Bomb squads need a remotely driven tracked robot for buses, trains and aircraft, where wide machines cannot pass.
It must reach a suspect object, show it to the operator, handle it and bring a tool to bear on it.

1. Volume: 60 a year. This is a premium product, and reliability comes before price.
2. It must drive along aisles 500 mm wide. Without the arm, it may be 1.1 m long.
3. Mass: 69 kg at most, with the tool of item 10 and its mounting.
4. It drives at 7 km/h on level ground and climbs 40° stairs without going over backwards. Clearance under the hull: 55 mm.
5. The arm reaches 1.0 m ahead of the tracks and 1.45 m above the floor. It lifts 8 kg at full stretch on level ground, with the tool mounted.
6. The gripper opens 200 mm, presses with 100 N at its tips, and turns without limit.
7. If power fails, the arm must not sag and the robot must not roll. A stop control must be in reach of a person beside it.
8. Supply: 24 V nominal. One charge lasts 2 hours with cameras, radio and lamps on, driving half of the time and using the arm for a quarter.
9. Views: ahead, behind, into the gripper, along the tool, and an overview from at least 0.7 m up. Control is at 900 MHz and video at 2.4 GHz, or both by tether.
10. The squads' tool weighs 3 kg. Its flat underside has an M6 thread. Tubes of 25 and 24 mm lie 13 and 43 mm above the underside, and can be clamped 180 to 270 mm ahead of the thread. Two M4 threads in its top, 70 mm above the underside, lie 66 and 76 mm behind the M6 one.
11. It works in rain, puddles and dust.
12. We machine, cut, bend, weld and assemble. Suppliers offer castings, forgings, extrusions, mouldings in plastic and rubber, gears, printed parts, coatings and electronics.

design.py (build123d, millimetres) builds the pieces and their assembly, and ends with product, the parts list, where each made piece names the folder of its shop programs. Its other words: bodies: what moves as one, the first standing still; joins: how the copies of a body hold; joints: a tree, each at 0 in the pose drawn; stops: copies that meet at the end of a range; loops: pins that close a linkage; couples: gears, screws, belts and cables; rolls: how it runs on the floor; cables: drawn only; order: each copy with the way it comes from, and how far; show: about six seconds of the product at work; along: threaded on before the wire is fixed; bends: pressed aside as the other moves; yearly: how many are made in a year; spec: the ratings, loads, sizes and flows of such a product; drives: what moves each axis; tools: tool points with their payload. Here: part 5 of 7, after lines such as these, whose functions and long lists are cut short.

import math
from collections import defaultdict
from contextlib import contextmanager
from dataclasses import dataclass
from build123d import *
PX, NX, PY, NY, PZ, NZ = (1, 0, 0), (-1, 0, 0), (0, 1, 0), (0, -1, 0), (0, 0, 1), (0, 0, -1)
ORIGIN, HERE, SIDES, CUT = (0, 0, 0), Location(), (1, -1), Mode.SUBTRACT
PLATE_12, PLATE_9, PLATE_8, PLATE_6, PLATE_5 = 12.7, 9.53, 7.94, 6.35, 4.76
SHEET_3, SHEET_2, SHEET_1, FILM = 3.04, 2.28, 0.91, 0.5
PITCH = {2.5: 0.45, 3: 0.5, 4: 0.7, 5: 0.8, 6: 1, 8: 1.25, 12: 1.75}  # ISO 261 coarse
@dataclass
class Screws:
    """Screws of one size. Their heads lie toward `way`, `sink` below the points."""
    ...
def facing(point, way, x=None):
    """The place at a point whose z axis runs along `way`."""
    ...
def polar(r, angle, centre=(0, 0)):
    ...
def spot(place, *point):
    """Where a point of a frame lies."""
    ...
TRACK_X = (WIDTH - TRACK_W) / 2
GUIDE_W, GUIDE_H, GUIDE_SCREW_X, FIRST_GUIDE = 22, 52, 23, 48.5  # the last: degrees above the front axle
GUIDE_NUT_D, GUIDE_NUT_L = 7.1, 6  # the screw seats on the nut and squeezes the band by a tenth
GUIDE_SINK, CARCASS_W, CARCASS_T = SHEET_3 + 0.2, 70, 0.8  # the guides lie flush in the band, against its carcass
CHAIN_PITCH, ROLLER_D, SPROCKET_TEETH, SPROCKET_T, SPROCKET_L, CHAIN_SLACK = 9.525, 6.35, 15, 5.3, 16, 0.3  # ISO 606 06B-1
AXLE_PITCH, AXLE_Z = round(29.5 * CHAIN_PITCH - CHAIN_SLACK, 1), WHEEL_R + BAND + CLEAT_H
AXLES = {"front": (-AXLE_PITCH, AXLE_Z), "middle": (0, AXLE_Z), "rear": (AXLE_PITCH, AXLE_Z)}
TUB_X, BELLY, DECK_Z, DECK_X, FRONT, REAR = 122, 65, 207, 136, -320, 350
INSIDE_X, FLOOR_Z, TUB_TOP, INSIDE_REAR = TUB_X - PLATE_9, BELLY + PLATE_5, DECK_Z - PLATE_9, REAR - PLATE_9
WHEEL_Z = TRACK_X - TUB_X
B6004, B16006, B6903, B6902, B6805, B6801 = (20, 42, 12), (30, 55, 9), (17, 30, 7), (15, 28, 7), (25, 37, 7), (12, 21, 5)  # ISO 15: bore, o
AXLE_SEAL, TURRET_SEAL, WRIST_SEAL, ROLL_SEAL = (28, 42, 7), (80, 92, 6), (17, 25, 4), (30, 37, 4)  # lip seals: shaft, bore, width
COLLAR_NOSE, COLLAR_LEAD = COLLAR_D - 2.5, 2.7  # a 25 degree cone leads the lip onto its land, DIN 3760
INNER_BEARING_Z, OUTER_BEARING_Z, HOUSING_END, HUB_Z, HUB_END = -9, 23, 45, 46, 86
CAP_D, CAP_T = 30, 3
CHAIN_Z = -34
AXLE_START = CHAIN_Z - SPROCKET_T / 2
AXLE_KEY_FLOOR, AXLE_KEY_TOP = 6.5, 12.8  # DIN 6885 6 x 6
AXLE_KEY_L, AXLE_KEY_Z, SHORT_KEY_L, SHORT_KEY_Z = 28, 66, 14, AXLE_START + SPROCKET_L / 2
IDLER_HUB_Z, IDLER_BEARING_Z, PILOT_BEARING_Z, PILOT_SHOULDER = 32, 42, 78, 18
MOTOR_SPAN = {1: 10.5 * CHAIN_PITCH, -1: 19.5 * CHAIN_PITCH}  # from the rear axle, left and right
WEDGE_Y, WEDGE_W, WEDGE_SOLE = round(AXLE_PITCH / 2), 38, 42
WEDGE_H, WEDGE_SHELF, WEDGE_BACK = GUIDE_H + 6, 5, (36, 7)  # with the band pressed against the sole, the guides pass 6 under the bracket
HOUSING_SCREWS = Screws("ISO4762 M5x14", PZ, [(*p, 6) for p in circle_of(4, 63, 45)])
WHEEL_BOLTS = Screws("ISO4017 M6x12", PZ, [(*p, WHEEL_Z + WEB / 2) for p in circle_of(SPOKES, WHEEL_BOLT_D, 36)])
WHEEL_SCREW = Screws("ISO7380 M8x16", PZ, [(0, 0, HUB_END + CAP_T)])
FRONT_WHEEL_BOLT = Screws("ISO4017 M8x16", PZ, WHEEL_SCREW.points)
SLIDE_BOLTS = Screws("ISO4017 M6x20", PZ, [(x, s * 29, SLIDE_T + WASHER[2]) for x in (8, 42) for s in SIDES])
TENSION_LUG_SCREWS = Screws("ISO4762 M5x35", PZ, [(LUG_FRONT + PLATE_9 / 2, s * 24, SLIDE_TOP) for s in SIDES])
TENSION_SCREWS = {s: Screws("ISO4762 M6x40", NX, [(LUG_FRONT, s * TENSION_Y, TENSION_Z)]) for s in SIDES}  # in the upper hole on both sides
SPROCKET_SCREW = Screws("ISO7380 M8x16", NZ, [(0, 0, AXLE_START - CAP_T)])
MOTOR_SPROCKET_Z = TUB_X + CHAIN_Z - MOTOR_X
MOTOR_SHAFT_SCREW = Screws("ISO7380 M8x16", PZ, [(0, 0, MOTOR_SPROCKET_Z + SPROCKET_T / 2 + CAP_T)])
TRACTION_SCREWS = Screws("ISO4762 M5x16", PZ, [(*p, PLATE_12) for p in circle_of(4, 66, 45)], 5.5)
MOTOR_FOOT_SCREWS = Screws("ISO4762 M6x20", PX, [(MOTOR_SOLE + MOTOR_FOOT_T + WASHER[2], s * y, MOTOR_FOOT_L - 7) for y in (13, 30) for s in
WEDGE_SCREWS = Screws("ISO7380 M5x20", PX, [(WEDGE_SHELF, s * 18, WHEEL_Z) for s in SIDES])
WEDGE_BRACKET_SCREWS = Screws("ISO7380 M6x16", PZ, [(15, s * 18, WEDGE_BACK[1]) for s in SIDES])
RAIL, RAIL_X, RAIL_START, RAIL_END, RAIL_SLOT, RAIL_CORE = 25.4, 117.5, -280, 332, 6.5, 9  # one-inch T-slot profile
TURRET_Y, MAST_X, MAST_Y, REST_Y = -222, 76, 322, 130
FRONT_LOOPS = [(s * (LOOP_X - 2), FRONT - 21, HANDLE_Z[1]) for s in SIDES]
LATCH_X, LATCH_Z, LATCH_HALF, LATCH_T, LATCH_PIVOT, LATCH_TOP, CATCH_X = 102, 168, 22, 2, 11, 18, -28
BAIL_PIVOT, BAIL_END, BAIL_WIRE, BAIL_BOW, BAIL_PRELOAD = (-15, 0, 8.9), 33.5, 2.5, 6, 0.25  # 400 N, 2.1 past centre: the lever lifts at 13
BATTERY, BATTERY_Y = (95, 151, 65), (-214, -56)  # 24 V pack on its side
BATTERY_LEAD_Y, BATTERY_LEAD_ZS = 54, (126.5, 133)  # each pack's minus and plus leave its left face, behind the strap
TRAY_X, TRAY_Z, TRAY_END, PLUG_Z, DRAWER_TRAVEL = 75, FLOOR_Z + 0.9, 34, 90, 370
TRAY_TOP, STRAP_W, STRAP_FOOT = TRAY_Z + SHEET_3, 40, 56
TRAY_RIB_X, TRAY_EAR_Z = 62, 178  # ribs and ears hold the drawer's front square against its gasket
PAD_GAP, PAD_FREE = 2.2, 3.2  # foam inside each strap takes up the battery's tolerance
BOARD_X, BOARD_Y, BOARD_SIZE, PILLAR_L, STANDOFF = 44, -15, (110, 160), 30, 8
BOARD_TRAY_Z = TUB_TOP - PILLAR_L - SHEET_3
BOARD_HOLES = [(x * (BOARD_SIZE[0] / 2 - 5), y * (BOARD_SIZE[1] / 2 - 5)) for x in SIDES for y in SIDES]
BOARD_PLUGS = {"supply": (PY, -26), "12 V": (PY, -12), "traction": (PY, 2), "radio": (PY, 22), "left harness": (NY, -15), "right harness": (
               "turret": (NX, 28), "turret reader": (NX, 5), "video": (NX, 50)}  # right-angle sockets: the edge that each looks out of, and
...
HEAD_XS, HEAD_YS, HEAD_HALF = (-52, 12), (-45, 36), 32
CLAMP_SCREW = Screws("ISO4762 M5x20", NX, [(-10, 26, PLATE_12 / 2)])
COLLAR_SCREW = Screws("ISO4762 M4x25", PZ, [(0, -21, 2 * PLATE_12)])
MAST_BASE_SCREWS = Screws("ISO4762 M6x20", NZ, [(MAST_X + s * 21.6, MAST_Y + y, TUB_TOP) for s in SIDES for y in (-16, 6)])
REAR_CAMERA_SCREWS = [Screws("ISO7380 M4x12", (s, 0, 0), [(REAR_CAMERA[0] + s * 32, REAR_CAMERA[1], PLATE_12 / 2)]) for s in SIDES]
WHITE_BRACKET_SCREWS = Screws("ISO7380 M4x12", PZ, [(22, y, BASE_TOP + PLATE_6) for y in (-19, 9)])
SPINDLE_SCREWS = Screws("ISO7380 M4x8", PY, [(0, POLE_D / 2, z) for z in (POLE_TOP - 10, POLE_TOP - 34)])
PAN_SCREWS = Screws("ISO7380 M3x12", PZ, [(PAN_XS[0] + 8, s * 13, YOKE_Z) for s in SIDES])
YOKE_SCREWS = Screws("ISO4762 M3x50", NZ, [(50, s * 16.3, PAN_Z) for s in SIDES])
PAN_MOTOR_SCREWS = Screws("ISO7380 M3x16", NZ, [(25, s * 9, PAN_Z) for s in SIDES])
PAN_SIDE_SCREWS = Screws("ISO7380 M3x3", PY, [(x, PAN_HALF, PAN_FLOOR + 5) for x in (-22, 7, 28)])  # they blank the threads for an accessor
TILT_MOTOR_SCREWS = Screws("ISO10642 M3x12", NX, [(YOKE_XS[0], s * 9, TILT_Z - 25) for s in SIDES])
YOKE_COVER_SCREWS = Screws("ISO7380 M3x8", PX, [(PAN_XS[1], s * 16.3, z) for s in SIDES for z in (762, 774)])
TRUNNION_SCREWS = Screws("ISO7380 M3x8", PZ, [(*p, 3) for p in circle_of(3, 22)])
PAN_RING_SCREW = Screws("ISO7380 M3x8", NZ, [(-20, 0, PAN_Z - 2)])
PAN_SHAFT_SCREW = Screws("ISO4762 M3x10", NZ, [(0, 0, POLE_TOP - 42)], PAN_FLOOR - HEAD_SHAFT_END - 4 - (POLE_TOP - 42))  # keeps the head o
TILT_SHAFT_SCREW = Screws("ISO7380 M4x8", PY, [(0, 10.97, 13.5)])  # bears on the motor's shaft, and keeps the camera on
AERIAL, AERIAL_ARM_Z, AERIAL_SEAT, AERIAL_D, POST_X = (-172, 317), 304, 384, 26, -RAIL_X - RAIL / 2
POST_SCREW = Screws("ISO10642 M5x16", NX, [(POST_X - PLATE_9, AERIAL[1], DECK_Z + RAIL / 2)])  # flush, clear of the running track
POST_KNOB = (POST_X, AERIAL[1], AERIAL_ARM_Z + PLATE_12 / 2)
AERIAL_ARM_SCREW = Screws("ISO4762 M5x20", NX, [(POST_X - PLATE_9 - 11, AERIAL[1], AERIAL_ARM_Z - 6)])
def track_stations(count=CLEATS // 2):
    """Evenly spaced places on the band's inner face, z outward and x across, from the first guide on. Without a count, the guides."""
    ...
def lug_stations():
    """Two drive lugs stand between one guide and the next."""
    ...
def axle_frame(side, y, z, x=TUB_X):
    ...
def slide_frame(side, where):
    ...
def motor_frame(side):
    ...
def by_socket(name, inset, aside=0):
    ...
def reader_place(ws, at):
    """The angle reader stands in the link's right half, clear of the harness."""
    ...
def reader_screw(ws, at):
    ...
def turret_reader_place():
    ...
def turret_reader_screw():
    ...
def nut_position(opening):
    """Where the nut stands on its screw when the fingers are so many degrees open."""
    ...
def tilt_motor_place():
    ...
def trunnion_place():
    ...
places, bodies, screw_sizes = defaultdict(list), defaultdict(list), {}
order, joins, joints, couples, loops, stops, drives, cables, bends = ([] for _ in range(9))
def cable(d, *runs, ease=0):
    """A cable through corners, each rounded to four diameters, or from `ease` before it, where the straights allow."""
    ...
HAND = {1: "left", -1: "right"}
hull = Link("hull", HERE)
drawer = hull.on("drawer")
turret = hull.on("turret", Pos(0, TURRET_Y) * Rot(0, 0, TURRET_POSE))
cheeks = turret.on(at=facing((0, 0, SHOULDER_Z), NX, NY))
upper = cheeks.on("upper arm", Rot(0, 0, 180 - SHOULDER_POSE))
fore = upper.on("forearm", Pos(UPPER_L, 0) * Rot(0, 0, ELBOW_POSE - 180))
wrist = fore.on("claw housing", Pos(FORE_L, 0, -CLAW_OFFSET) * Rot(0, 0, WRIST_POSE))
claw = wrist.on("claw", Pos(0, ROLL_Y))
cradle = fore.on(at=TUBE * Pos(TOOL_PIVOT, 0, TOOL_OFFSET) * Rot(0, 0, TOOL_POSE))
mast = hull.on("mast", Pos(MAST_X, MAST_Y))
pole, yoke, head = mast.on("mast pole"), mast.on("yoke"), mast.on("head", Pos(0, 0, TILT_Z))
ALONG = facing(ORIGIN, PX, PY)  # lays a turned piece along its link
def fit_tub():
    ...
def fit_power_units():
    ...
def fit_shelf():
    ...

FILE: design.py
def fit_hatch():
    """With the deck down, its plug and the board's three rear plugs go in through the opening."""
    hull.put("Deck plug", PZ, travel=35)
    hull.screw(DECK_PLUG_SCREWS)
    hull.put("Hatch gasket", PZ, join=("Deck-1", "glue"))
    with hull.group("hatch", PZ):
        hull.put("Deck hatch")
        hull.put("Arm rest", PZ, Pos(0, REST_Y, LID_TOP))
        hull.screw(REST_SCREW)
        hull.put("Rest buffer", PZ, Pos(0, REST_Y, REST_TOP - BUFFER_H))
    hull.screw(LID_SCREWS)


def axle_link(side, where):
    return hull.on(f"{HAND[side]} {where} wheel", axle_frame(side, *AXLES[where]))


def fit_chain_drive(side):
    track, axle = f"{HAND[side]} track", axle_link(side, "rear")
    fixed = axle.on("hull")
    with fixed.group(f"{HAND[side]} rear axle", PZ):
        housing = fixed.put("Axle housing")
        inboard, _ = axle.bearing(6004, Pos(0, 0, INNER_BEARING_Z), NZ, outer="hull", housing=housing)
        axle.put("Bearing spacer", PZ, Pos(0, 0, INNER_BEARING_Z + B6004[2]))
        outboard, _ = axle.bearing(6004, Pos(0, 0, OUTER_BEARING_Z), PZ, outer="hull", housing=housing)
        fixed.put("Axle seal", PZ, Pos(0, 0, OUTER_BEARING_Z + B6004[2] + COLLAR_LEAD), join=(housing, "press"))
        shaft = axle.put("Axle", PZ, travel=100)
        joins.extend([ring, shaft, "press"] for ring in (inboard, outboard))
        axle.put("Short spacer", NZ, Pos(0, 0, AXLE_START + SPROCKET_L))
        axle.put("Short key", PX, Pos(AXLE_KEY_FLOOR, 0, SHORT_KEY_Z))
        axle.put("Axle key", PX, Pos(AXLE_KEY_FLOOR, 0, AXLE_KEY_Z))
    fixed.screw(HOUSING_SCREWS)
    sprocket = axle.put("Sprocket", NZ, facing((0, 0, CHAIN_Z), NZ, PX))
    axle.put("Axle cap", NZ, Pos(0, 0, AXLE_START - CAP_T))
    axle.screw(SPROCKET_SCREW)
    axle.joint(track, "hull", (0, 0, side))
    motor = hull.on(at=motor_frame(side))
    rotor = motor.on(f"{HAND[side]} motor")
    with motor.group(rotor.body, PX, 150):
        unit = [motor.copy("Traction motor"), rotor.copy("Traction motor shaft")]
        motor.step(unit)
        motor.put("Motor plate", PZ)
        motor.screw(TRACTION_SCREWS)
        pinion = rotor.put("Sprocket", PZ, Pos(0, 0, MOTOR_SPROCKET_Z))
        rotor.put("Axle cap", PZ, Pos(0, 0, MOTOR_SPROCKET_Z + SPROCKET_T / 2))
        rotor.screw(MOTOR_SHAFT_SCREW)
    motor.screw_on_washers(MOTOR_FOOT_SCREWS)
    rotor.joint(rotor.body, "hull", (0, 0, side))
    belt = hull.put(f"{HAND[side].capitalize()} motor chain", at=facing((side * (TUB_X + CHAIN_Z), AXLE_PITCH - MOTOR_SPAN[side], AXLE_Z), PX, PY), in_place="opened")
    couples.append({"follows": rotor.body, "drive": track, "between": [pinion, sprocket], "belt": belt})
    drives.append({"joint": track, "by": unit, "rated": 17, "peak": 45, "speed": 1170, "brake": True})  # 195 rpm is 8 km/h; a flight of stairs takes 30 N m for 15 s

def fit_idler(side, where):
    slide, wheel = hull.on(at=slide_frame(side, where)), axle_link(side, where)
    with slide.group(f"{HAND[side]} {where} slide", PZ):
        base = slide.put("Axle slide")
        stub = slide.put("Stub axle", PZ, join=(base, "press"))
    slide.screw_on_washers(SLIDE_BOLTS)  # later a spanner reaches them from the side, behind the wheel
    if where == "front":
        slide.put("Tension lug", PZ)
        slide.screw(TENSION_LUG_SCREWS, TENSION_SCREWS[side])
    with wheel.group(f"{HAND[side]} {where} hub", PZ):
        hub = wheel.put("Idler hub")
        wheel.bearing(6004, Pos(0, 0, IDLER_BEARING_Z), NZ, inner="hull", shaft=stub, housing=hub)
        wheel.put("Axle seal", NZ, facing((0, 0, IDLER_BEARING_Z - COLLAR_LEAD), NZ), join=(hub, "press"))
    wheel.bearing(6902, Pos(0, 0, PILOT_BEARING_Z), PZ, inner="hull", shaft=stub, housing=hub)
    slide.put("Idler cap", PZ)
    slide.screw(FRONT_WHEEL_BOLT if where == "front" else WHEEL_SCREW)
    wheel.joint(wheel.body, "hull", (0, 0, side), (0, 0, WHEEL_Z))


def fit_wheels_and_track(side):
    for y in (-WEDGE_Y, WEDGE_Y):
        wedge = hull.on(at=axle_frame(side, y, WEDGE_SOLE + WEDGE_H))
        wedge.put("Wedge bracket", PZ)
        wedge.screw(WEDGE_BRACKET_SCREWS)
        wedge.put("Track wedge", PZ)
        wedge.screw(WEDGE_SCREWS)
    tyres = {}
    for where in ("front", "middle"):
        fit_idler(side, where)
        wheel = axle_link(side, where)
        with wheel.group(wheel.body, PZ):
            rim = wheel.put("Rim")
            for way in (PZ, NZ):
                tyres[wheel.body] = wheel.put("Tyre", way, facing((0, 0, WHEEL_Z), way), join=(rim, "glue"))
        wheel.screw(WHEEL_BOLTS)
    wheel = axle_link(side, "rear")
    with wheel.group(wheel.body, PZ):
        rim = wheel.put("Rim")
        lug = spot(wheel.frame.inverse(), *max((at.position for at in lug_stations()), key=lambda p: p.Y))
        driver = wheel.put("Drive tyre", PZ, facing((0, 0, WHEEL_Z), PZ, (lug.X, lug.Y, 0)), 80, (rim, "glue"))
        wheel.put("Wheel hub", NZ)
        wheel.screw(WHEEL_BOLTS)
    wheel.put("Axle cap", PZ, Pos(0, 0, HUB_END))
    wheel.screw(WHEEL_SCREW)
    band = hull.on(at=Pos(side * TRACK_X, 0))
    guides = [band.on(at=at * Pos(0, 0, GUIDE_SINK - SHEET_3)) for at in track_stations()]
    for k, guide in enumerate(guides, 1):
        with guide.group(f"{HAND[side]} guide {k}", PZ):
            strap = guide.put("Track guide")
            nuts = [guide.copy("Guide nut", Pos(s * GUIDE_SCREW_X, 0)) for s in SIDES]
            guide.step(nuts, NZ, 10)
            joins.extend([nut, strap, "press"] for nut in nuts)
    carcass = band.put("Track carcass", in_place="wound")  # with the front slide backed off, the endless band is wound onto the wheels from the side
    track = band.put("Track", join=(carcass, "overmould"), in_place="wound")
    for guide in guides:
        guide.step([guide.copy("Track screw", Pos(s * GUIDE_SCREW_X, 0, GUIDE_NUT_L)) for s in SIDES], PZ, 20)
    couples.extend({"follows": idler, "drive": f"{HAND[side]} track", "between": [tyre, driver], "belt": track} for idler, tyre in tyres.items())


def worm_drive(joint, unit, rated, peak, speed, brake=False):
    drives.append({"joint": joint, "by": unit, "rated": rated, "peak": peak, "speed": speed, "brake": brake})


def fit_worm_stage(name, ws, link, wheel, motor, hand):
    """Builds the worm with its bearings and motor, turned to mesh with the wheel. hand: 1 if the wheel turns with the joint about the stage's z."""
    tooth = spot(link.frame.inverse() * wheel.frame, 1, 0, 0)
    fixed = link.on(at=ws.axis)
    rotor = fixed.on(f"{name} worm", Rot(0, 0, ws.teeth * (math.degrees(math.atan2(tooth.Y, tooth.X)) - 90)))
    named = lambda piece: piece if ws is LARGE else "Wrist " + piece.lower()
    screw_copy = rotor.put(named("Worm"))
    for end, piece in ((Rot(180, 0, 0), "Tail block"), (HERE, "Motor block")):
        at = end * facing((0, 0, ws.needle_start), NZ)
        rings = [rotor.copy(named("Thrust shaft washer"), end * Pos(0, 0, ws.shoulder)), rotor.copy(named("Thrust balls"), at * Pos(0, 0, THRUST_W / 2)),
                 fixed.copy(named("Thrust seat washer"), at)]
        fixed.on(at=end).step(rings, PZ)
        joins.append([rings[0], screw_copy, "press"])
        with fixed.on(at=end).group(f"{name} {piece.lower()}", PZ):
            housing = fixed.put(named(piece), at=end)
            fixed.on(at=end).put(named("Needle bearing"), NZ, Pos(0, 0, ws.needle_start), join=(housing, "press"))
            if piece == "Motor block":
                unit = [fixed.copy(motor, Pos(0, 0, ws.motor_face)), rotor.copy(motor + " shaft", Pos(0, 0, ws.motor_face))]
                fixed.step(unit, PZ)
                fixed.screw(ws.screws)
    rotor.joint(rotor.body, link.body)
    couples.append({"follows": rotor.body, "drive": name, "ratio": hand * ws.teeth, "between": [screw_copy, wheel.wheel]})
    return unit


def fit_worm_wheel(ws, link, shaft, its_key, at=HERE):
    """Key, wheel and encoder ring on a shaft that is there."""
    link.put(its_key, PX, Pos(ws.bore / 2 - ws.key[2], 0, 0), 20)
    link.wheel = link.put("Worm wheel" if ws is LARGE else "Wrist worm wheel", NZ, at, join=(shaft, "press"))  # shrunk on warm
    link.on(at=at).put("Magnet ring" if ws is LARGE else "Wrist magnet ring", PZ, Pos(0, 0, ws.face / 2 - RING_T), join=(link.wheel, "glue"))


def fit_joint(name, ws, housing, at, wheel, motor, hand, spout=None):
    """Shaft, wheel and worm stage go into the left half together."""
    with housing.group(f"{name} drive", PZ):
        shaft = wheel.put("Joint shaft" if ws is LARGE else "Wrist shaft")
        fit_worm_wheel(ws, wheel, shaft, "Wheel key" if ws is LARGE else "Wrist wheel key")
        for way in (PZ, NZ):
            if spout:
                wheel.put("Harness liner", NX, facing((0.5 - SHAFT_BORE / 2, 0, way[2] * PORT_Z), NX), 12, (shaft, "press"))
                for piece in ("Spiral cup", "Spiral lid"):
                    housing.put(piece, way, facing(at.position, way, spout))
            wheel.bearing(16006 if ws is LARGE else 6903, facing(Vector(way) * ws.bearing_z, way), way, outer=housing.body, shaft=shaft)
        with housing.on(at=at).group(f"{name} worm stage", PY):
            return fit_worm_stage(name, ws, housing.on(at=at), wheel, motor, hand)


def fit_reader(link, ws, at):
    link.put("Angle reader", NZ, reader_place(ws, at))
    link.screw(reader_screw(ws, at))


def fit_upper_arm():
    left = upper.put("Left arm half")
    for x, y, _ in ARM_DOWELS:
        upper.put("Arm dowel", PZ, Pos(x, y, -10), join=(left, "press"))
    upper.put("Harness junction", PZ, Pos(*JUNCTION, -LARGE.motor[0] / 2 - 0.5), join=(left, "glue"))
    # 21.5 N m at 42 rpm through 34 to 1 at 31 per cent, which is a worm friction of 0.17
    unit = fit_joint("shoulder", LARGE, upper, SHOULDER_SET, cheeks.on(at=Rot(0, 0, SHOULDER_CLOCK)), "Joint motor", 1, PX)
    worm_drive("shoulder", unit, 220, 330, 7.4, brake=True)
    unit = fit_joint("elbow", LARGE, upper, ELBOW_SET, fore.on(at=Rot(0, 0, ELBOW_CLOCK)), "Joint motor", -1, NX)
    worm_drive("elbow", unit, 220, 330, 7.4, brake=True)
    with upper.group("right arm half", PZ):
        upper.put("Right arm half")
        fit_reader(upper, LARGE, SHOULDER_SET)
        fit_reader(upper, LARGE, ELBOW_SET)
    upper.screw(ARM_SCREWS)
    upper.put("Arm hatch", PZ)
    upper.screw(HATCH_SCREWS)
    upper.put("Arm buffer", NY, facing(ARM_BUFFER, NY))
    upper.joint("shoulder", "turret", NZ, range=[STOWED[0] - SHOULDER_POSE, STOWED[0] + 180 - SHOULDER_POSE])
    fore.joint("elbow", "upper arm", range=[STOWED[1] - ELBOW_POSE, STOWED[1] + 270 - ELBOW_POSE])


def fit_cheeks():
    for s, piece in ((1, "Cheek plate"), (-1, "Left cheek plate")):
        cheeks.put(piece, (0, 0, s))
        cheeks.put("Turret lamp", PX, facing((JOINT_R, LAMP_Y, s * (CHEEK_IN + PLATE_12 / 2)), PX, PZ))


def fit_turret():
    """The drive goes under the deck as one unit; disc, hood and arm are all screwed on from above."""
    stage, wheel = hull.on(at=TURRET_SET), turret.on(at=Pos(0, 0, TURRET_WORM_Z))
    with stage.group("gear case", NZ):
        case = stage.put("Gear case")
        stage.put("Angle reader", PZ, turret_reader_place())
        stage.screw(turret_reader_screw())
        for p in CASE_EXITS:
            stage.put("Harness bush", PX, facing(p, PX), 15, (case, "press"))
        with stage.group("turret drive", PZ):
            hub = turret.put("Turret hub")
            fit_worm_wheel(LARGE, wheel, hub, "Turret key", Rot(180, 0, 0))
            with stage.group("turret worm stage", PY):
                unit = fit_worm_stage("turret", LARGE, stage, wheel, "Turret motor", 1)
        stage.screw(BLOCK_SCREWS)
        stage.step([turret.copy("Turret slip ring case"), stage.copy("Turret slip ring core")], PZ)
        turret.screw(CAPSULE_SCREWS)
    hull.screw(GEAR_CASE_SCREWS)
    worm_drive("turret", unit, 58, 100, 15)  # 5.6 N m at 85 rpm through 34 to 1 at 31 per cent
    with turret.group("disc", PZ):
        disc = turret.put("Turret disc")
        for x, y, z in CHEEK_DOWELS:
            turret.put("Dowel", PZ, Pos(x, y, z - 8), join=(disc, "press"))
    turret.screw(TURRET_HUB_SCREWS, DISC_BLANK)
    turret.put("Hood ring", PZ, Pos(0, 0, HOOD_FOOT - HOOD_RING_SEAT))
    with turret.group("hood", PZ):
        hood = turret.put("Cable hood")
        for s in SIDES:
            turret.put("Harness bush", (s, 0, 0), facing((s * HOOD_HALF, 0, DISC_TOP), (s, 0, 0)), 15, (hood, "press"))
    turret.screw(HOOD_SCREWS)
    turret.joint("turret", "hull", at=(0, 0, SLEW_TOP), range=[-120 - TURRET_POSE, 120 - TURRET_POSE])


def fit_arm():
    with turret.group("arm", PZ):  # halves, hatch and covers close on flange sealant
        fit_upper_arm()
        fit_cheeks()
        fit_forearm()
        fit_wrist()
        fit_cradle()
    for s in SIDES:
        cheeks.screw(CHEEK_SCREWS[s])
        cover = cheeks.on(at=Rot(0, 90 - s * 90, 0))
        with cover.group(f"{HAND[-s]} cheek cover", PZ):
            lid = cover.put("Cheek cover")
            cover.put("Lamp tap", NZ, join=(lid, "glue"))
        cover.screw(CHEEK_COVER_SCREWS)


def fit_forearm():
    with fore.group("forearm", PX):
        left = fore.put("Left wrist half")
        for x, y, _ in WRIST_DOWELS:
            fore.put("Dowel", PZ, Pos(x, y, -8), join=(left, "press"))
        unit = fit_joint("wrist", SMALL, fore, WRIST_SET, wrist.on(at=Pos(0, 0, CLAW_OFFSET)), "Wrist motor", -1)
        worm_drive("wrist", unit, 79, 95, 8.3, brake=True)  # 7.5 N m at 47 rpm through 34 to 1 at 31 per cent
        with fore.group("right wrist half", PZ):
            right = fore.put("Right wrist half")
            fit_reader(fore, SMALL, WRIST_SET)
        fore.screw(WRIST_SCREWS, WRIST_FRONT_SCREWS)
        for s, half in zip(SIDES, (right, left)):
            fore.put("Wrist seal", (0, 0, s), facing((FORE_L, 0, s * WRIST_BOSS_Z), (0, 0, -s)), 25, (half, "press"))
        fore.put("Wrist ring", (1, -1, 0))
        fore.screw(*RING_SCREWS)
        tube = fore.on(at=TUBE)
        tube.put("Forearm tube", NX)
        tube.step([root := fore.copy("Forearm root")], NX, 90)
        fore.screw(*TUBE_SCREWS.values())
        tube.put("Harness junction", PY, facing((TUBE_JUNCTION, TUBE_H / 2, 0), PY, PX), join=("Forearm tube-1", "glue"))
    for s, piece in ((1, "Right fork plate"), (-1, "Left fork plate")):
        for p in ROOT_DOWELS:
            fore.put("Dowel", (0, 0, s), Pos(*p, s * CHEEK_IN - 8), join=(root, "press"))
        plate = fore.put(piece, (0, 0, s))
        fore.screw(ROOT_SCREWS[s])
        fore.put("Harness bush", PX, facing((FORK_END, FORK_EXIT, s * FORK_EXIT_Z), PX), 12, (plate, "press"))
        fore.put("Fork plug", (0, 0, s), Pos(0, 0, s * FORK_EXIT_Z), 20, (plate, "glue"))
        fore.put("Fork cover", (0, 0, s), Pos(0, 0, 0 if s > 0 else -FORK_OUT - FORK_HALF))
        fore.screw(FORK_COVER_SCREWS[s])


def fit_claw():
    nut, lead = claw.on("grip nut", Pos(nut_position(FINGER_POSE), 0)), claw.on("lead screw", ALONG)
    with claw.group("fingers", PX):
        nut_copy = nut.put("Grip nut")
        screw_copy = lead.put("Lead screw", NZ)
        for name, flip, linings in (("upper finger", HERE, (-10, 10)), ("lower finger", Rot(180, 0, 0), (0,))):
            half = claw.on(at=flip)
            finger = half.on(name, Pos(*PIVOT) * Rot(0, 0, FINGER_POSE))
            start = Vector(nut_position(FINGER_POSE), NUT_PIN_Y)
            link = half.on(name + " link", facing(start, PZ, spot(Pos(*PIVOT) * Rot(0, 0, FINGER_POSE), *CRANK) - start))
            lower = link.put("Finger link", NZ, Pos(0, 0, -LINK_Z - SHEET_3))
            with finger.group(name, PZ):
                finger.put("Finger")
                tip = finger.put("Fingertip", PX)
                finger.screw(TIP_SCREWS)
                for z in linings:
                    finger.put("Tip lining", NY, Pos(0, 0, z), join=(tip, "glue"))
            pins = [link.put("Link pin", PZ, Pos(x, 0, -7), join=(lower, "press")) for x in (0, LINK_L)]
            top = link.put("Finger link", PZ, Pos(0, 0, LINK_Z))
            joins.extend([top, pin, "press"] for pin in pins)
            finger.joint(name, "claw")
            link.joint(link.body, "grip nut")
            loops.append({"between": [link.body, name], "at": link.point((LINK_L, 0, 0)), "axis": link.way(PZ)})
    lead.put("Thrust collar", PZ, Pos(0, 0, THREAD_END), 20, (screw_copy, "glue"))  # with retaining compound
    lead.step([lead.copy("Grip thrust rollers", Pos(0, 0, BRIDGE_XS[0] - GRIP_THRUST[2])), lead.on("claw").copy("Grip thrust race", Pos(0, 0, BRIDGE_XS[0] - 1))], PZ, 20)
    claw.put("Screw bridge", PX, travel=20)
    lead.put("Lead screw washer", PZ, Pos(0, 0, BRIDGE_XS[1] + 0.1), 20)
    lead.screw(LEAD_SCREW_END)
    for x, y in PALM_HOLES[-2:]:
        claw.put("Finger post", PZ, Pos(x, y, -PALM_GAP))
        for s in SIDES:
            claw.put("Finger spacer", (0, 0, s), facing((x, y, s * PALM_GAP), (0, 0, -s)))
    for s in SIDES:
        claw.put("Palm plate", (0, 0, s), Rot(90 - s * 90, 0, 0) * Pos(0, 0, PALM_GAP))
        claw.screw(PALM_SCREWS[s])
    nut.joint("grip", "claw", PX, kind="slide", range=GRIP_RANGE)
    lead.joint("lead screw", "claw")
    couples.append({"follows": "lead screw", "drive": "grip", "ratio": -360 / PITCH[8], "between": [screw_copy, nut_copy]})


def fit_wrist():
    axis, fixed = claw.on(at=ALONG), claw.on("claw housing", ALONG)
    housing = wrist.put("Claw housing", NZ)
    wrist.put("Wrist washer", NZ, Pos(0, 0, HEX_FLOOR - 2))
    wrist.screw(WRIST_SHAFT_SCREW)
    rotor = wrist.on("roll motor", facing((WALL_X, ROLL_MOTOR_Y, 0), NX, NY))
    clocked = rotor.on(at=Rot(0, 0, 180 / PINION_TEETH))
    roll_unit = [rotor.on("claw housing").copy("Roll motor"), clocked.copy("Roll motor shaft")]
    wrist.step(roll_unit, path=[Vector(wrist.way(NX)) * 18, Vector(wrist.way(NZ)) * 60])
    wrist.screw(ROLL_MOTOR_SCREWS)
    rear_ring = axis.bearing(6805, Pos(0, 0, NOSE_X - B6805[2]), PZ, outer="claw housing", housing=housing)[0]
    pinion = clocked.put("Roll pinion", NZ, facing((0, 0, WALL_X - PINION_X), NZ, PX))
    ring = [fixed.copy("Claw slip ring stator", Pos(0, 0, SLIP_RING_X)), axis.copy("Claw slip ring rotor", Pos(0, 0, SLIP_RING_X))]
    wrist.step(ring, NZ)
    wrist.screw(SLIP_RING_SCREW)
    for x, y, z in NOSE_DOWELS:
        wrist.put("Nose dowel", PX, facing((x - 5, y, z), PX), join=(housing, "press"))
    with wrist.group("roll spindle", PX, 120):
        spindle = axis.put("Roll spindle")
        at = facing((0, 0, GRIP_MOTOR_X), NZ, PX)
        grip_unit = [axis.copy("Grip motor", at), axis.on("lead screw").copy("Grip motor shaft", at)]
        axis.step(grip_unit, NZ)
        axis.screw(GRIP_MOTOR_SCREWS)
        with wrist.group("claw nose", NX, 90):
            nose = wrist.put("Claw nose")
            fixed.put("Roll seal", PZ, Pos(0, 0, NOSE_END - ROLL_SEAL[2]), 20, (nose, "press"))
        steady, _ = wrist.bearing(6801, facing((PINION_BEARING_X, ROLL_MOTOR_Y, 0), PX), NX, inner="roll motor", housing=nose, travel=90)
        axis.bearing(6805, Pos(0, 0, FRONT_BEARING_X), NZ, outer="claw housing", shaft=spindle, housing=nose, travel=90)
        gear = axis.put("Roll gear", NZ, Pos(0, 0, NOSE_X), 90, (spindle, "press"))
    joins.extend([[ring[1], grip_unit[0], "glue"], [rear_ring, spindle, "press"], [steady, pinion, "press"]])  # the rotor goes on with retaining compound
    wrist.screw(NOSE_SCREWS)
    wrist.put("Cross bar stud", PZ, Pos(*CROSS_BAR, HOUSING_HALF - STUD_DEPTH), 12)
    wrist.put("Cross bar", PZ, Pos(*CROSS_BAR, HOUSING_HALF))
    wrist.put("Outrigger", PZ, travel=8)
    wrist.screw(OUTRIGGER_SCREWS)
    wrist.put("Harness junction", NZ, facing((*CLAW_ENTRY, HOUSING_HALF - 3), NZ, PX))
    wrist.screw(JUNCTION_SCREWS)
    with wrist.group("claw cover", NZ):
        cover = wrist.put("Claw cover")
        for x, y, _ in CLAW_CAMERA_SCREWS.points:
            wrist.put("Clinch nut", PZ, Pos(x, y, HOUSING_OPEN), 10, (cover, "press"))
    wrist.screw(CLAW_COVER_SCREWS)
    wrist.put("Cable bush", NZ, facing((*CAMERA_EXIT, -HOUSING_HALF), NZ), 10, (cover, "press"))
    wrist.put("Claw camera", NZ)
    wrist.screw(CLAW_CAMERA_SCREWS)
    wrist.joint("wrist", "forearm", range=[-90 - WRIST_POSE, 90 - WRIST_POSE])
    claw.joint("claw roll", "claw housing", PX)
    rotor.joint("roll motor", "claw housing", NZ)
    couples.append({"follows": "roll motor", "drive": "claw roll", "ratio": -ROLL_TEETH / PINION_TEETH, "between": [pinion, gear]})
    drives.append({"joint": "claw roll", "by": roll_unit, "rated": 10, "peak": 15, "speed": 90})
    drives.append({"joint": "grip", "by": grip_unit, "rated": 1900, "peak": 2000, "speed": 2.1})
    fit_claw()


def fit_cradle():
    cradle.put("Tool spacer", PZ, Pos(0, 0, TUBE_W / 2 - TOOL_OFFSET))
    with cradle.group("cradle", PZ):
        cradle.put("Cradle base")
        cradle.put("Tool bracket", NY)
        cradle.screw(BRACKET_SCREWS)
        cradle.step([cradle.copy("Cradle front")] + [cradle.copy("Cradle saddle", Pos(x, 0)) for x in SADDLES], PY)
        for s, z, box, screws in ((1, CRADLE_HALF, "Tool module", SIDE_BOX_SCREWS), (-1, -CRADLE_HALF - SHEET_3, "Tool junction box", TOOL_BOX_SCREWS)):
            with cradle.group(f"{HAND[-s]} cradle side", (0, 0, s)):
                cradle.put("Cradle side", at=Pos(0, 0, z))
                cradle.put(box, (0, 0, s))
                cradle.screw(screws)
            cradle.screw(CRADLE_SCREWS[s])
        cradle.put("Tool payload", PY, travel=120)
        cradle.put("Cradle cap", PY)
        cradle.screw(TOOL_SCREW, TOOL_CAP_SCREWS)
        cradle.put("Sight bracket", PY)
        cradle.screw(SIGHT_SCREWS)
        cradle.put("Aiming lamp", PX, facing((74, LASER_Y, 0), PX), 20)
        cradle.put("Sight camera", PY, Pos(*SIGHT))
        cradle.put("Wing knob", PZ, facing((42, 182, 12), PZ))
    cradle.put("Pivot washer", PZ, Pos(0, 0, LUG_ZS[1]))
    cradle.screw(PIVOT_BOLT)

def fit_deck():
    deck = hull.put("Deck")
    hull.step([hull.copy("Slew outer ring"), turret.copy("Slew inner ring")], NZ)
    hull.screw(SLEW_SCREWS)
    hull.put("Turret seal", PZ, Pos(0, TURRET_Y, DECK_Z - TURRET_SEAL[2]), join=(deck, "press"))
    mast.on("hull").put("Mast base", PZ)
    hull.put("Mast rest", PZ, Pos(*MAST_REST, DECK_Z))
    hull.put("Mast clip", PZ, Pos(*MAST_REST, MAST_REST_TOP))
    hull.put("Accessory boss", PZ)
    hull.screw(MAST_REST_SCREW, MAST_BASE_SCREWS, BOSS_SCREWS, BOSS_BLANK)
    for piece, screws in (("Data radio", RADIO_SCREWS), ("Video transmitter", VIDEO_SCREWS)):
        hull.put(piece, PZ)
        hull.screw(screws)
    with hull.group("radio box", PZ):
        hull.put("Radio box")
        hull.step([hull.copy("Gland", Pos(*p, BOX_TOP)) for p in GLANDS], PZ)
        hull.step([hull.copy("Coax socket", facing(p, PY)) for p in COAX_SOCKETS], PY)
        hull.put("Audio unit", PZ)
        hull.screw(AUDIO_SCREWS)
    hull.screw(BOX_SCREWS)
    hull.put("Stop switch", PZ, Pos(*SWITCH_AT))
    hull.put("Main switch", PZ, Pos(*MAIN_SWITCH_AT))
    hull.put("Main switch nut", NZ, facing((*MAIN_SWITCH_AT[:2], TUB_TOP), NZ))
    fit_turret()
    tray = hull.on(at=Pos(BOARD_X, BOARD_Y, BOARD_TRAY_Z))
    tray.step([tray.copy("Tray pillar", facing((*p, TUB_TOP - BOARD_TRAY_Z), NZ)) for p in PILLARS], NZ)
    with tray.group("board", NZ):
        tray.put("Board tray")
        tray.step([tray.copy("Board standoff", Pos(*p, SHEET_3)) for p in BOARD_HOLES], PZ)
        tray.put("Drive board", PZ, Pos(0, 0, SHEET_3 + STANDOFF))
        tray.screw(Screws("ISO7380 M3x6", PZ, [(*p, SHEET_3 + STANDOFF + 1.6) for p in BOARD_HOLES]))
    tray.screw(Screws("ISO7380 M4x8", NZ, [(*p, 0) for p in PILLARS]))


def fit_mast():
    base = mast.on("hull")
    with mast.group("mast tubes", PZ, 150):
        tube = mast.put("Mast tube")
        for piece, z, turn in (("Camera clamp", REAR_CAMERA[2] - PLATE_12 / 2, 180), ("Stub clamp", STUB_Z, 0), ("Tube collar", MAST_TOP - PLATE_12, 0)):
            clamp = mast.on(at=Pos(0, 0, z) * Rot(0, 0, turn))
            clamp.put(piece, PZ, travel=150, join=(tube, "clamp"))
            clamp.screw(CLAMP_SCREW)
            if turn:
                clamp.put("Rear camera", NY)
                clamp.screw(*REAR_CAMERA_SCREWS)
        collar = mast.put("Pole collar", PZ, Pos(0, 0, MAST_TOP))
        mast.on(at=Pos(0, 0, MAST_TOP - PLATE_12)).screw(COLLAR_SCREW)
        mast.put("Stub aerial", PZ, Pos(0, STUB_Y, STUB_Z + PLATE_12))
        mast.put("Aerial plug", NZ, Pos(0, STUB_Y, STUB_Z), 12)
        pole_copy = pole.put("Mast pole", PZ, travel=150)
        pin = pole.put("Lift pin", PX, facing((MAST_D / 2 - 0.4, 0, LIFT_PIN_Z), NX), 30, (pole_copy, "press"))
        mast.put("Wing knob", NX, Pos(0, 0, MAST_TOP) * facing(CLAMP_SCREW.points[0], NX))
    base.put("Mast pin", PX, facing((-27.5, 0, FOLD_Z), PX), join=("Mast base-1", "press"))
    base.put("Mast back", PY)
    base.step([base.copy("Wing knob", facing(p, PY)) for p in BACK_KNOBS], PY, 30)
    lock = base.on("mast lock", facing((-BASE_X, 0, THUMB_Z), NX))
    thumb = lock.put("Thumb screw", PZ, travel=30)
    lock.joint("mast lock", "hull", kind="screw", pitch=PITCH[6], range=[0, UNLOCKED], comes_out=True)
    base.put("White aerial bracket", PX)
    base.screw(WHITE_BRACKET_SCREWS)
    base.put("White aerial", PZ, Pos(*WHITE_AERIAL, BASE_TOP + PLATE_6))
    with yoke.group("camera head", PZ):
        housing = yoke.put("Pan base")
        rings = [yoke.bearing(6801, Pos(0, 0, PAN_Z + z), NZ, inner="mast pole", housing=housing)[0] for z in (B6801[2], 0)]
        slip = [pole.copy("Pan slip ring hub", Pos(0, 0, POLE_TOP + 2)), yoke.copy("Pan slip ring case")]
        yoke.step(slip, NZ)
        yoke.screw(PAN_RING_SCREW)
        spindle = pole.put("Pan spindle", NZ)  # a tubular anvil backs the inner rings through the empty motor pocket
        unit = [yoke.copy("Head motor", Pos(0, 0, PAN_FLOOR)), pole.copy("Head motor shaft", Pos(0, 0, PAN_FLOOR))]
        yoke.step(unit, PZ)
        worm_drive("pan", unit[::-1], 1, 2, 60)
        yoke.screw(PAN_MOTOR_SCREWS, PAN_SIDE_SCREWS)
        yoke.put("Cable bush", NX, facing(PAN_EXIT, NX), 10, (housing, "press"))
        pole.screw(PAN_SHAFT_SCREW)
        joins.extend([[ring, spindle, "press"] for ring in rings] + [[slip[0], spindle, "glue"]])  # the hub goes on with retaining compound
        with yoke.group("pan lid", PZ):
            lid = yoke.put("Pan lid")
            yoke.put("Long cable bush", NZ, facing((TILT_LEAD_X, 0, PAN_TOP), NZ), 12, (lid, "press"))
        yoke.screw(PAN_SCREWS)
        upright = yoke.put("Tilt yoke", PZ)
        yoke.screw(YOKE_SCREWS)
        unit = [yoke.copy("Head motor", tilt_motor_place()), yoke.on("head").copy("Head motor shaft", tilt_motor_place())]
        yoke.step(unit, PX)
        worm_drive("tilt", unit, 1, 2, 60)
        yoke.screw(TILT_MOTOR_SCREWS)
        yoke.put("Yoke cover", PX)
        yoke.screw(YOKE_COVER_SCREWS)
        with head.group("zoom camera", NX):  # the hexagon enters first; a slotted plate round the trunnion's neck then presses the outer ring into the yoke
            head.put("Zoom camera")
            trunnion = head.put("Tilt trunnion", PX, trunnion_place())
            head.on(at=trunnion_place()).screw(TRUNNION_SCREWS)
            yoke.bearing(6801, facing((YOKE_XS[0], 0, TILT_Z), PX), PX, inner="head", shaft=trunnion, housing=upright)  # pressed by its inner ring, with the anvil in the trunnion's groove
            head.put("Head lamp", NY, facing((HEAD_XS[1] + 7, HEAD_YS[0] + 6, 0), NY, PX))
        head.on(at=trunnion_place()).screw(TILT_SHAFT_SCREW)
    pole.screw(SPINDLE_SCREWS)
    mast.joint("mast fold", "hull", PX, (0, 0, FOLD_Z), range=[0, FOLD], after={"turret": 9, "mast lock": UNLOCKED}, holds_by=[thumb, tube])
    pole.joint("mast lift", "mast", at=(0, 0, MAST_TOP), kind="slide", range=list(LIFT), holds_by=[collar, pole_copy])
    stops.extend([{"joint": "mast fold", "at": 0, "between": [tube, "Mast back-1"]}, {"joint": "mast fold", "at": FOLD, "between": [tube, "Mast clip-1"]}])
    bends.append(["Mast clip-1", tube])
    stops.extend({"joint": "mast lift", "at": z, "between": [pin, tube]} for z in LIFT)
    yoke.joint("pan", "mast pole", at=(0, 0, PAN_Z))
    head.joint("tilt", "yoke", PX, range=[-90, 90])


def fit_rails_and_aerial():
    for at in RAILS:
        rail = hull.on(at=at)
        rail.put("Deck rail", (math.copysign(1, at.position.X), 0, 0))
        rail.put("Rail cap", NY, travel=10)
        rail.screw(RAIL_SCREWS, RAIL_CAP_SCREW)
    hull.put("Slot nut", PY, Pos(POST_X + 2.2, AERIAL[1], DECK_Z + RAIL / 2))
    hull.put("Aerial post", NX)
    hull.screw(POST_SCREW)
    with hull.group("black aerial", NX):
        arm = hull.put("Aerial arm")
        aerial = hull.on(at=Pos(*AERIAL))
        aerial.put("Aerial holder", PZ, join=(arm, "press"))
        aerial.put("Black aerial", PZ, Pos(0, 0, AERIAL_SEAT))
        aerial.screw(Screws("ISO4762 M4x8", NX, [(-AERIAL_D / 2 - 8, 0, AERIAL_SEAT + 6)]))
    hull.put("Wing knob", PX, facing(POST_KNOB, PX), 30)
    hull.screw(AERIAL_ARM_SCREW)


def fit_anti_flip_bar():
    bar = hull.on("anti-flip bar")
    strut = hull.on("strut tube", facing((0, *STRUT_FOOT), PX, Vector(0, *STRUT_TOP) - Vector(0, *STRUT_FOOT)))
    with bar.group("anti-flip bar", NZ):
        plate = bar.put("Bar plate", at=Pos(BAR_X, 0))
        ties = [bar.put(piece, NX, facing((0, *p), PX), join=(plate, "press")) for piece, p in [("Roller axle", BAR_AXLE)] + [("Skid pin", p) for p in SKID_PINS]]
        for k, p in enumerate(SKID_ROW, 1):
            roller = hull.on(f"skid roller {k}", facing((0.3 - BAR_X, *p), PX))
            roller.put("Skid roller", NZ)
            roller.joint(roller.body, bar.body)
        other = bar.put("Bar plate", NX, Pos(-BAR_X - PLATE_5, 0), 80)
        joins.extend([tie, other, "press"] for tie in ties)
        for way, x in ((PX, BAR_X + PLATE_5), (NX, -BAR_X - PLATE_5 - SHEET_2)):
            strip = bar.put("Skid strip", way, Pos(x, 0), 10)
            joins.extend([tie, strip, "press"] for tie in ties[1:6])
    bar.put("Pivot pin", PX, facing((-20, *BAR_PIVOT), PX), join=(plate, "press"))
    unit = [strut.copy("Gas strut tube"), strut.on("strut rod").copy("Gas strut rod")]
    hull.step(unit, (0, *polar(1, STRUT_ANGLE - 90)), 30)
    hull.put("Strut pin", PX, facing((-BAR_X, *STRUT_TOP), PX), 34, ("Strut lug-1", "press"))
    bar.step([bar.copy("Strut spacer", facing((s * BAR_X, *STRUT_FOOT), (-s, 0, 0))) for s in SIDES], NZ, 30)
    bar.put("Pivot pin", PX, facing((-20, *STRUT_FOOT), PX), join=(plate, "press"))
    joins.extend([pin, other, "press"] for pin in ("Pivot pin-1", "Pivot pin-2"))
    for s, screws in zip(SIDES, ROLLER_SCREWS):
        roller = hull.on(f"{HAND[s]} roller", facing((s * (ROLLER_X + 0.15), *BAR_AXLE), (s, 0, 0)))
        bar.put("Roller collar", (s, 0, 0), facing((s * (BAR_X + PLATE_5), *BAR_AXLE), (s, 0, 0)))
        roller.put("Bar roller", PZ)
        roller.joint(roller.body, bar.body)
        bar.screw(screws)
    bar.joint("anti-flip bar", "hull", PX, (0, *BAR_PIVOT), range=[0, BAR_LIFT], holds_by=unit)
    strut.joint("strut swing", bar.body)
    strut.on("strut rod").joint("strut stroke", "strut tube", PX, kind="slide", range=[-STRUT_STROKE, 0])
    loops.append({"between": ["strut rod", "hull"], "at": [0, *STRUT_TOP], "axis": PX})


def fit_drawer():
    with drawer.group("drawer", NY, DRAWER_TRAVEL + 10):
        drawer.put("Drawer front")
        drawer.put("Front camera", PY)
        drawer.screw(FRONT_CAMERA_SCREWS)
        drawer.put("Front handle", NY)
        drawer.screw(FRONT_HANDLE_SCREWS)
        drawer.step([drawer.copy("Front loop", facing(p, PZ, PY)) for p in FRONT_LOOPS], PZ)
        with drawer.group("tray", PY):
            tray = drawer.put("Battery tray")
            for s in SIDES:
                drawer.put("Tray rib", PZ, Pos(s * (TRAY_RIB_X + SHEET_3 / 2), 0), 120, (tray, "weld"))
        drawer.put("Drawer plug", PY)
        drawer.screw(TRAY_SCREWS, PLUG_SCREWS)
        for y in BATTERY_Y:
            battery = drawer.on(at=Pos(0, y, TRAY_TOP))
            battery.put("Battery", PZ, travel=140)
            with battery.group(f"strap {len(places['Battery'])}", PZ, 140):
                strap = battery.put("Battery strap")
                battery.put("Battery pad", NZ, Pos(0, 0, BATTERY[2] + PAD_GAP - PAD_FREE), 70, (strap, "glue"))
                for u, v, _ in (PX, NX, PY, NY):
                    wall = (u * (BATTERY[0] / 2 + PAD_GAP), v * (BATTERY[1] / 2 + PAD_GAP), BATTERY[2] - 6)
                    battery.put("Battery side pad", NZ, facing(wall, (-u, -v, 0), PZ), 70, (strap, "glue"))
            battery.screw(STRAP_SCREWS)
    for s in SIDES:
        keeper = hull.on(at=Pos(s * LATCH_X, 0))
        hook = keeper.put("Latch keeper", PZ)
        keeper.screw(KEEPER_SCREWS)
        latch = drawer.on(at=facing((s * LATCH_X, FRONT, LATCH_Z), NY, PZ))
        lever, bail, safety = [latch.on(f"{HAND[s]} {what}") for what in ("latch", "bail", "catch")]
        base, handle, wire, catch = latch.copy("Latch base"), lever.copy("Latch lever"), bail.copy("Latch bail"), safety.copy("Latch catch")
        latch.step([base, handle, wire, catch], PZ, 40)
        bends.append([wire, hook])
        safety.joint(safety.body, "drawer", PY, (CATCH_X, 0, LATCH_T), range=[0, CATCH_OPEN], flexes=catch)
        latch.screw(LATCH_SCREWS)
        lever.joint(lever.body, "drawer", PY, (0, 0, LATCH_PIVOT), range=[0, LATCH_OPEN], after={f"{HAND[s]} catch": CATCH_OPEN}, holds_by=[catch, handle])
        bail.joint(bail.body, lever.body, NY, BAIL_PIVOT)
        loops.append({"between": ["drawer", bail.body], "type": "slot", "at": latch.point((BAIL_END, 0, BAIL_PIVOT[2])), "axis": PX, "along": PZ})
    drawer.joint("drawer", "hull", NY, (0, FRONT, TRAY_Z), "slide", range=[0, DRAWER_TRAVEL], comes_out=True,
                 after={f"{hand} {what}": angle for what, angle in (("catch", CATCH_OPEN), ("latch", LATCH_OPEN)) for hand in HAND.values()})


STOWED = (2.5, 24)  # shoulder and elbow when folded
# The strut presses the tail rollers down with only 18 N, so the tracks keep their grip at a first riser; its damping resists rearing, and it closes at this angle.
# At a stair's foot the heel's rollers take over from 21 degrees of pitch, and the tracks pull on the nosings.
BAR_LIFT = 60
LATCH_OPEN, CATCH_OPEN, UNLOCKED = 80, 8, 16 * 360
JUNCTION, TUBE_JUNCTION = (UPPER_L / 2, -18), 110
GRIP_RANGE = [round(nut_position(a) - nut_position(FINGER_POSE), 2) for a in (0.05, FINGER_OPEN)]
fit_tub()
fit_anti_flip_bar()
for side in SIDES:
    fit_chain_drive(side)
fit_power_units()
fit_shelf()
with hull.group("deck", PZ, 120):
    fit_deck()
hull.screw(DECK_SCREWS)  # deck and radio box lie on a film of flange sealant
fit_hatch()
fit_arm()
fit_rails_and_aerial()
fit_mast()
fit_drawer()
for side in SIDES:
    fit_wheels_and_track(side)


# ---------------------------------------------------------------- Cables
# 24 V, 60 A: two lithium-ion packs in parallel, fused drawer plug, socket, main switch, contactor, in single cores of 10 mm2. The main switch cuts everything but the charger.
#   The packs are fitted equally charged, and stay in their drawer. Each cuts itself off on overcurrent, overcharge, deep discharge and heat, and takes no charge under 0 C.
#   The rail runs from 29.4 to 21 V; motors, brakes and the contactor's coil are pulsed to a mean of 24 V at most.
#   All feeds of the fuse block are 10 mm2 too, and every thinner lead starts at its own fuse.
#   Tub and deck part at the deck plug (main switch, stop switch, tether, front camera) and at the board's supply, 12 V and traction plugs.
#   Contactor's coil: 2 A fuse, both stop switches in series, coil, and a transistor on the board, which opens it on a lost link or after 10 s under 21 V.
#   Either stop switch cuts all drives, its second contact drops the traction controller's enable, and the five spring brakes close.
#   Brake chopper, on the drives' side of the contactor: it holds the rail to 30 V, and takes the 190 J of a stop from 8 km/h; a suppressor on the board takes spikes.
#   Traction controller, 2 x 60 A in the phases and 45 A from the rail, less as the rail falls under 20 V: both track motors, with their brakes and Hall encoders, one cable each; the tilt sensor.
#   Drive board, behind a 25 A fuse on 2 x 4 mm2: its bridges chop at 10 A for shoulder and elbow, 7 A for the turret, 3.6 A for the wrist,
#   1.6 A for roll and grip, 0.36 A for pan and tilt; a ninth lifts the brakes of shoulder, elbow and wrist.
#   Charger socket, for a lithium-ion charger of 29.4 V and 4 A: from the battery's side of the main switch, through a 5 A fuse.
# 12 V, 5 A: converter, behind the main switch and a 7.5 A fuse, which works down to 9 V; through the board to radios, cameras and speaker. The board switches lamps and pointer.
# 5 V, 0.5 A: regulator for 9 to 72 V on the board, fed through diodes from both rails, for its controller and for all encoders, which share one RS-485 pair.
# Video, on 75 ohm coax to the transmitter's five-way switch: sight and claw cameras through the harnesses and the board's video socket,
#   the front camera through the drawer's signal contacts, rear and zoom cameras in their own leads.
# The harnesses have thin-wall ETFE cores (150 C): 1 mm2 is 1.5 across, 0.6 is 1.3, 0.4 is 1.1, 0.15 is 0.8, the coax 1.8. Each bundles to 5.3, in a jacket of 6.5.
#   Left: shoulder and elbow motors 4 x 1 mm2 (3.3 W a metre at rated load); 12 V and return 2 x 0.4; brakes, 5 V, bus, lamp and pointer 7 x 0.15; coax.
#   Right: wrist motor 2 x 0.6; roll and grip motors, 12 V and return 6 x 0.4; brake, 5 V, bus and lamps 6 x 0.15; coax.
#   They are threaded with their contacts crimped on, which then click into the plugs.
#   They end on each side of the turret's slip ring. From the cheeks to the fork they are polyimide flat cables, cut to shape, with screened pairs for video;
#   each is bonded to its shaft for the first quarter turn, so that only the spiral flexes.
# Radio trunk: radios, speaker and rear camera, and the mast's lead to pan, tilt, their encoders, zoom camera and head lamp.
LEAD_D, WIRE_D, POWER_D, FEED_D = 3, 2, 6, 8
PLUG_LEVEL, PLUG_DEPTH, UNDER_MOTORS = BOARD_TRAY_Z + SHEET_3 + STANDOFF + 1.6 + 4, 8, FLOOR_Z + 5


def plug(name, straight=34):
    """The last corner before a socket of the board, and the socket."""
    end = Vector(BOARD_X, BOARD_Y, PLUG_LEVEL) + by_socket(name, PLUG_DEPTH)
    return [end + Vector(BOARD_PLUGS[name][0]) * straight, end]


def wire_hull():
    face, y = BATTERY[0] / 2, TRAY_END + 4.5
    lane, (front, rear) = face + 18.5, [middle + BATTERY_LEAD_Y for middle in BATTERY_Y]
    for z, side_z, top_x in zip(BATTERY_LEAD_ZS, (100.5, 107), (20, 10)):  # the front pack's leads enter the plug's side, the rear pack's its top
        cable(POWER_D, drawer.run((face, front, z), (lane, front, z), (lane, y, side_z + 5), (28, y, side_z)))  # clear of the tray's rear edge
        cable(POWER_D, drawer.run((face, rear, z), (lane, rear, z), (lane, y, z), (top_x, y, z), (top_x, y, PLUG_Z + 18)))
    cable(LEAD_D, drawer.run((-25, -303, 160), (-56, -303, 160), (-56, -303, 105), (-56, y, 105), (-28, y, 105)))
    back, contactor, controller, converter = TRAY_END + 23, FLOOR_Z + 36, FLOOR_Z + 26, FLOOR_Z + 20
    fuses, fuse_end, (socket_front, socket), low, high = FUSE_YS[1], FUSE_XS[1], DECK_PLUG_YS, SHELF_TOP + 10, DECK_PLUG_Z + 8
    cable(POWER_D, hull.run((-20, back, UNDER_MOTORS), (-20, 120, UNDER_MOTORS), (-66, 190, UNDER_MOTORS), (-66, 232, UNDER_MOTORS), (-66, 232, low), (-66, socket, low)))
    for x, u in ((-66, -5), (-58, 5)):  # to the main switch and back, with slack to lift the plug
        cable(POWER_D, hull.run((x, socket, high), (x, 200, high), (x - 31, 235, 186)), hull.on(at=Pos(*MAIN_SWITCH_AT[:2])).run((u, -32, 180), (u, -13, 180)))
    cable(POWER_D, hull.run((-38, socket, low), (-38, 244, low), (-38, 244, contactor)))
    cable(POWER_D, hull.run((-30, 272, 86), (-30, 282, 86)))
    cable(POWER_D, hull.run((0, back, UNDER_MOTORS), (0, 205, UNDER_MOTORS), (0, 235, 82), (0, 282, 82)))  # the return
    for y in (290, 298):
        cable(POWER_D, hull.run((45, y, 80), (64, y, 80)))  # chopper
    for x, d in ((-66, POWER_D), (-38, POWER_D), (-52, LEAD_D)):  # from both sides of the main switch to the fuses, and back to the stop switch
        cable(d, hull.run((x, socket_front, low), (x, fuses, low)))
    cable(POWER_D, hull.run((-24, 244, contactor), (-24, 244, low), (-24, fuses, low)))
    cable(POWER_D, hull.run((-15, 288, controller), (-15, 288, 150), (-15, 235, low), (-15, fuses, low)))  # the fuse block's return
    cable(FEED_D, hull.run((fuse_end, 121, PLUG_LEVEL), *plug("supply", 64)))
    cable(4, hull.run((SOCKETS[0][0], REAR - 12, 174), (SOCKETS[0][0], 322, 174), (12, 280, 182), (12, 131, 180), (fuse_end, 131, 180)))  # charger
    cable(LEAD_D, hull.run((fuse_end, 131, 187), (7, 131, 187), (7, 228, 187), (17, 250, 140), (17, 250, converter)))
    cable(4, hull.run((20, back, UNDER_MOTORS), (20, 234, UNDER_MOTORS)))
    cable(4, hull.run((38, 240, converter), (38, 240, 184), *plug("12 V")))
    cable(4, hull.run((40, 290, controller), (44, 290, 184), *plug("traction")))  # with the coil's two cores, which go on to the contactor
    cable(LEAD_D, hull.run((-20, 282, 86), (-20, 272, 86)))
    cable(LEAD_D, hull.run((-69, 330, 80), (-45, 330, 80)))
    x, y, z = SWITCH_AT
    cable(LEAD_D, hull.run((x, y, z - SWITCH_STUD), (x, y, 188), (56, 70, 192), (56, 200, 194), (-16, 200, 194), (-16, 168, 194), (DECK_PLUG_XS[1], 168, 194)))
    x, y, z = REAR_SWITCH_AT  # coil and enable pass through the rear stop switch
    cable(LEAD_D, hull.run((-45, socket, low), (-45, 262, low), (-45, 262, 150), (x - 3, 318, z), (x - 3, y - SWITCH_STUD, z)))
    cable(LEAD_D, hull.run((x + 3, y - SWITCH_STUD, z), (x + 3, 318, z), (-45, 262, 130), (-45, 262, contactor)))
    for side, x, behind, above in ((1, -4, 13, 35.7), (-1, 26, 0, 38)):
        y = AXLE_PITCH - MOTOR_SPAN[side] + behind
        cable(9, hull.run((x, 310, controller), (x, 310, 172), (x, y + 14, 172), (x, y, AXLE_Z + above)))
    cable(LEAD_D, hull.run((SOCKETS[1][0], REAR - 12, 174), (SOCKETS[1][0], 318, 174), (-50, 280, low), (-50, socket, low)))  # tether
    cable(LEAD_D, hull.run((-38, socket, high), (-38, 220, high), (-10, 275, 186), (-10, 275, 219), (-2, 254, 219)))
    cable(LEAD_D, hull.run((-10, back, UNDER_MOTORS), (-10, 124, UNDER_MOTORS), (-56, 194, UNDER_MOTORS), (-56, 230, UNDER_MOTORS), (-56, 230, low), (-56, socket, low)))  # front camera
    cable(LEAD_D, hull.run((-45, socket, high), (-45, 224, high), (-13, 281, 186), (-13, 281, 217), (-13, 306, 217)))
    cable(5, hull.run((1, 306, 217), (1, 282, 217), (1, 282, 186), (66, 215, 191), *plug("radio")))
    cable(4, hull.run(*plug("video", 20)[::-1], (-23, 70, 190), (-1, 102, 193), (-1, 160, 193), (-1, 190, 187), (-7, 286, 187), (-7, 286, 217), (-7, 306, 217)))  # sight and claw cameras
    cable(LEAD_D, hull.run((-20, 254, 211), (-20, 306, 211)))
    cable(LEAD_D, hull.run((-5, 325, DECK_Z + 14), (-5, 325, BOX_TOP)))
    for x, y, z in COAX_SOCKETS:
        cable(WIRE_D, hull.run((x, y - 6, z), (x, 334, z)))

def from_gland(number, unit, z, top):
    x, y = GLANDS[number]
    return hull.run((*unit, z), (x, y, z), (x, y, top))


def wire_mast():
    cable(LEAD_D, from_gland(0, (-31, 254), 214, 276), hull.run((-120, 290, 262), (*AERIAL, 266), (*AERIAL, AERIAL_SEAT - 34)))
    cable(LEAD_D, from_gland(1, (-10, 254), 214, 305), mast.run((-20, STUB_Y, 310), (0, STUB_Y, 370), (0, STUB_Y, STUB_Z - PIGTAIL_L)))
    white = (MAST_X + WHITE_AERIAL[0], MAST_Y + WHITE_AERIAL[1])
    cable(LEAD_D, from_gland(2, (8, 306), 211, 290), hull.run((36, 356, 284), (125, 356, 284), (*white, 300), (*white, BASE_TOP + PLATE_6 - 16)))
    cable(4, from_gland(3, (18, 306), 216, 300), hull.run((30, 372, 296), (MAST_X, 372, 218), (MAST_X, MAST_Y + 7, 218)),
          mast.run((0, 7, 300)), pole.run((0, 7, 450), (0, -8.6, 600), (0, -8.6, POLE_TOP + 2)))
    cable(4, from_gland(4, (-30, 306), 214, 292), mast.run((-50, 34, 300), (-64, 44, 350), (-64, 44, 405), (-44, 44, 405)))
    cable(WIRE_D, yoke.run((-14.5, 0, 693), (-30, 0, 693), (-30, 0, 720), (-14.5, 0, 720)))
    cable(LEAD_D, yoke.run((TILT_LEAD_X, 0, PAN_FLOOR + 24.7), (TILT_LEAD_X, 0, TILT_Z - 62.5)))
    cable(4, yoke.run((-14.5, 0, PAN_FLOOR + 12), (-66, 0, PAN_FLOOR + 12), (-66, -4, 765), (-82, -8, 790)), head.run((-82, -8, 0), (HEAD_XS[0] - 10, -8, 0)))


def clock_spring(shaft, cup, t, z):
    """A flat cable's corners from the port in the shaft, round it and out through the cup's spout. Raising the joint winds it up."""
    port = spot(cup.frame.inverse() * shaft.frame, -1, 0, 0)
    start, hub, outer = math.degrees(math.atan2(port.Y, port.X)), LARGE.bore / 2, CUP_R - t / 2 - 0.2
    inner, turns = SPIRAL_R, round((CUP_R - hub) / 2 / t - start / 360) + start / 360
    count = round(12 * turns)
    corners = [(*polar((inner + (outer - inner) * k / count) / math.cos(math.pi / 12), start - 360 * turns * k / count), z) for k in range(1, count)]
    return shaft.run((-inner, 0, z)) + cup.on(shaft.body).run(*corners[:3]) + cup.run(*corners[3:], (outer - t / 2, 0, z), (CUP_TAIL[1] + 20, 0, z))
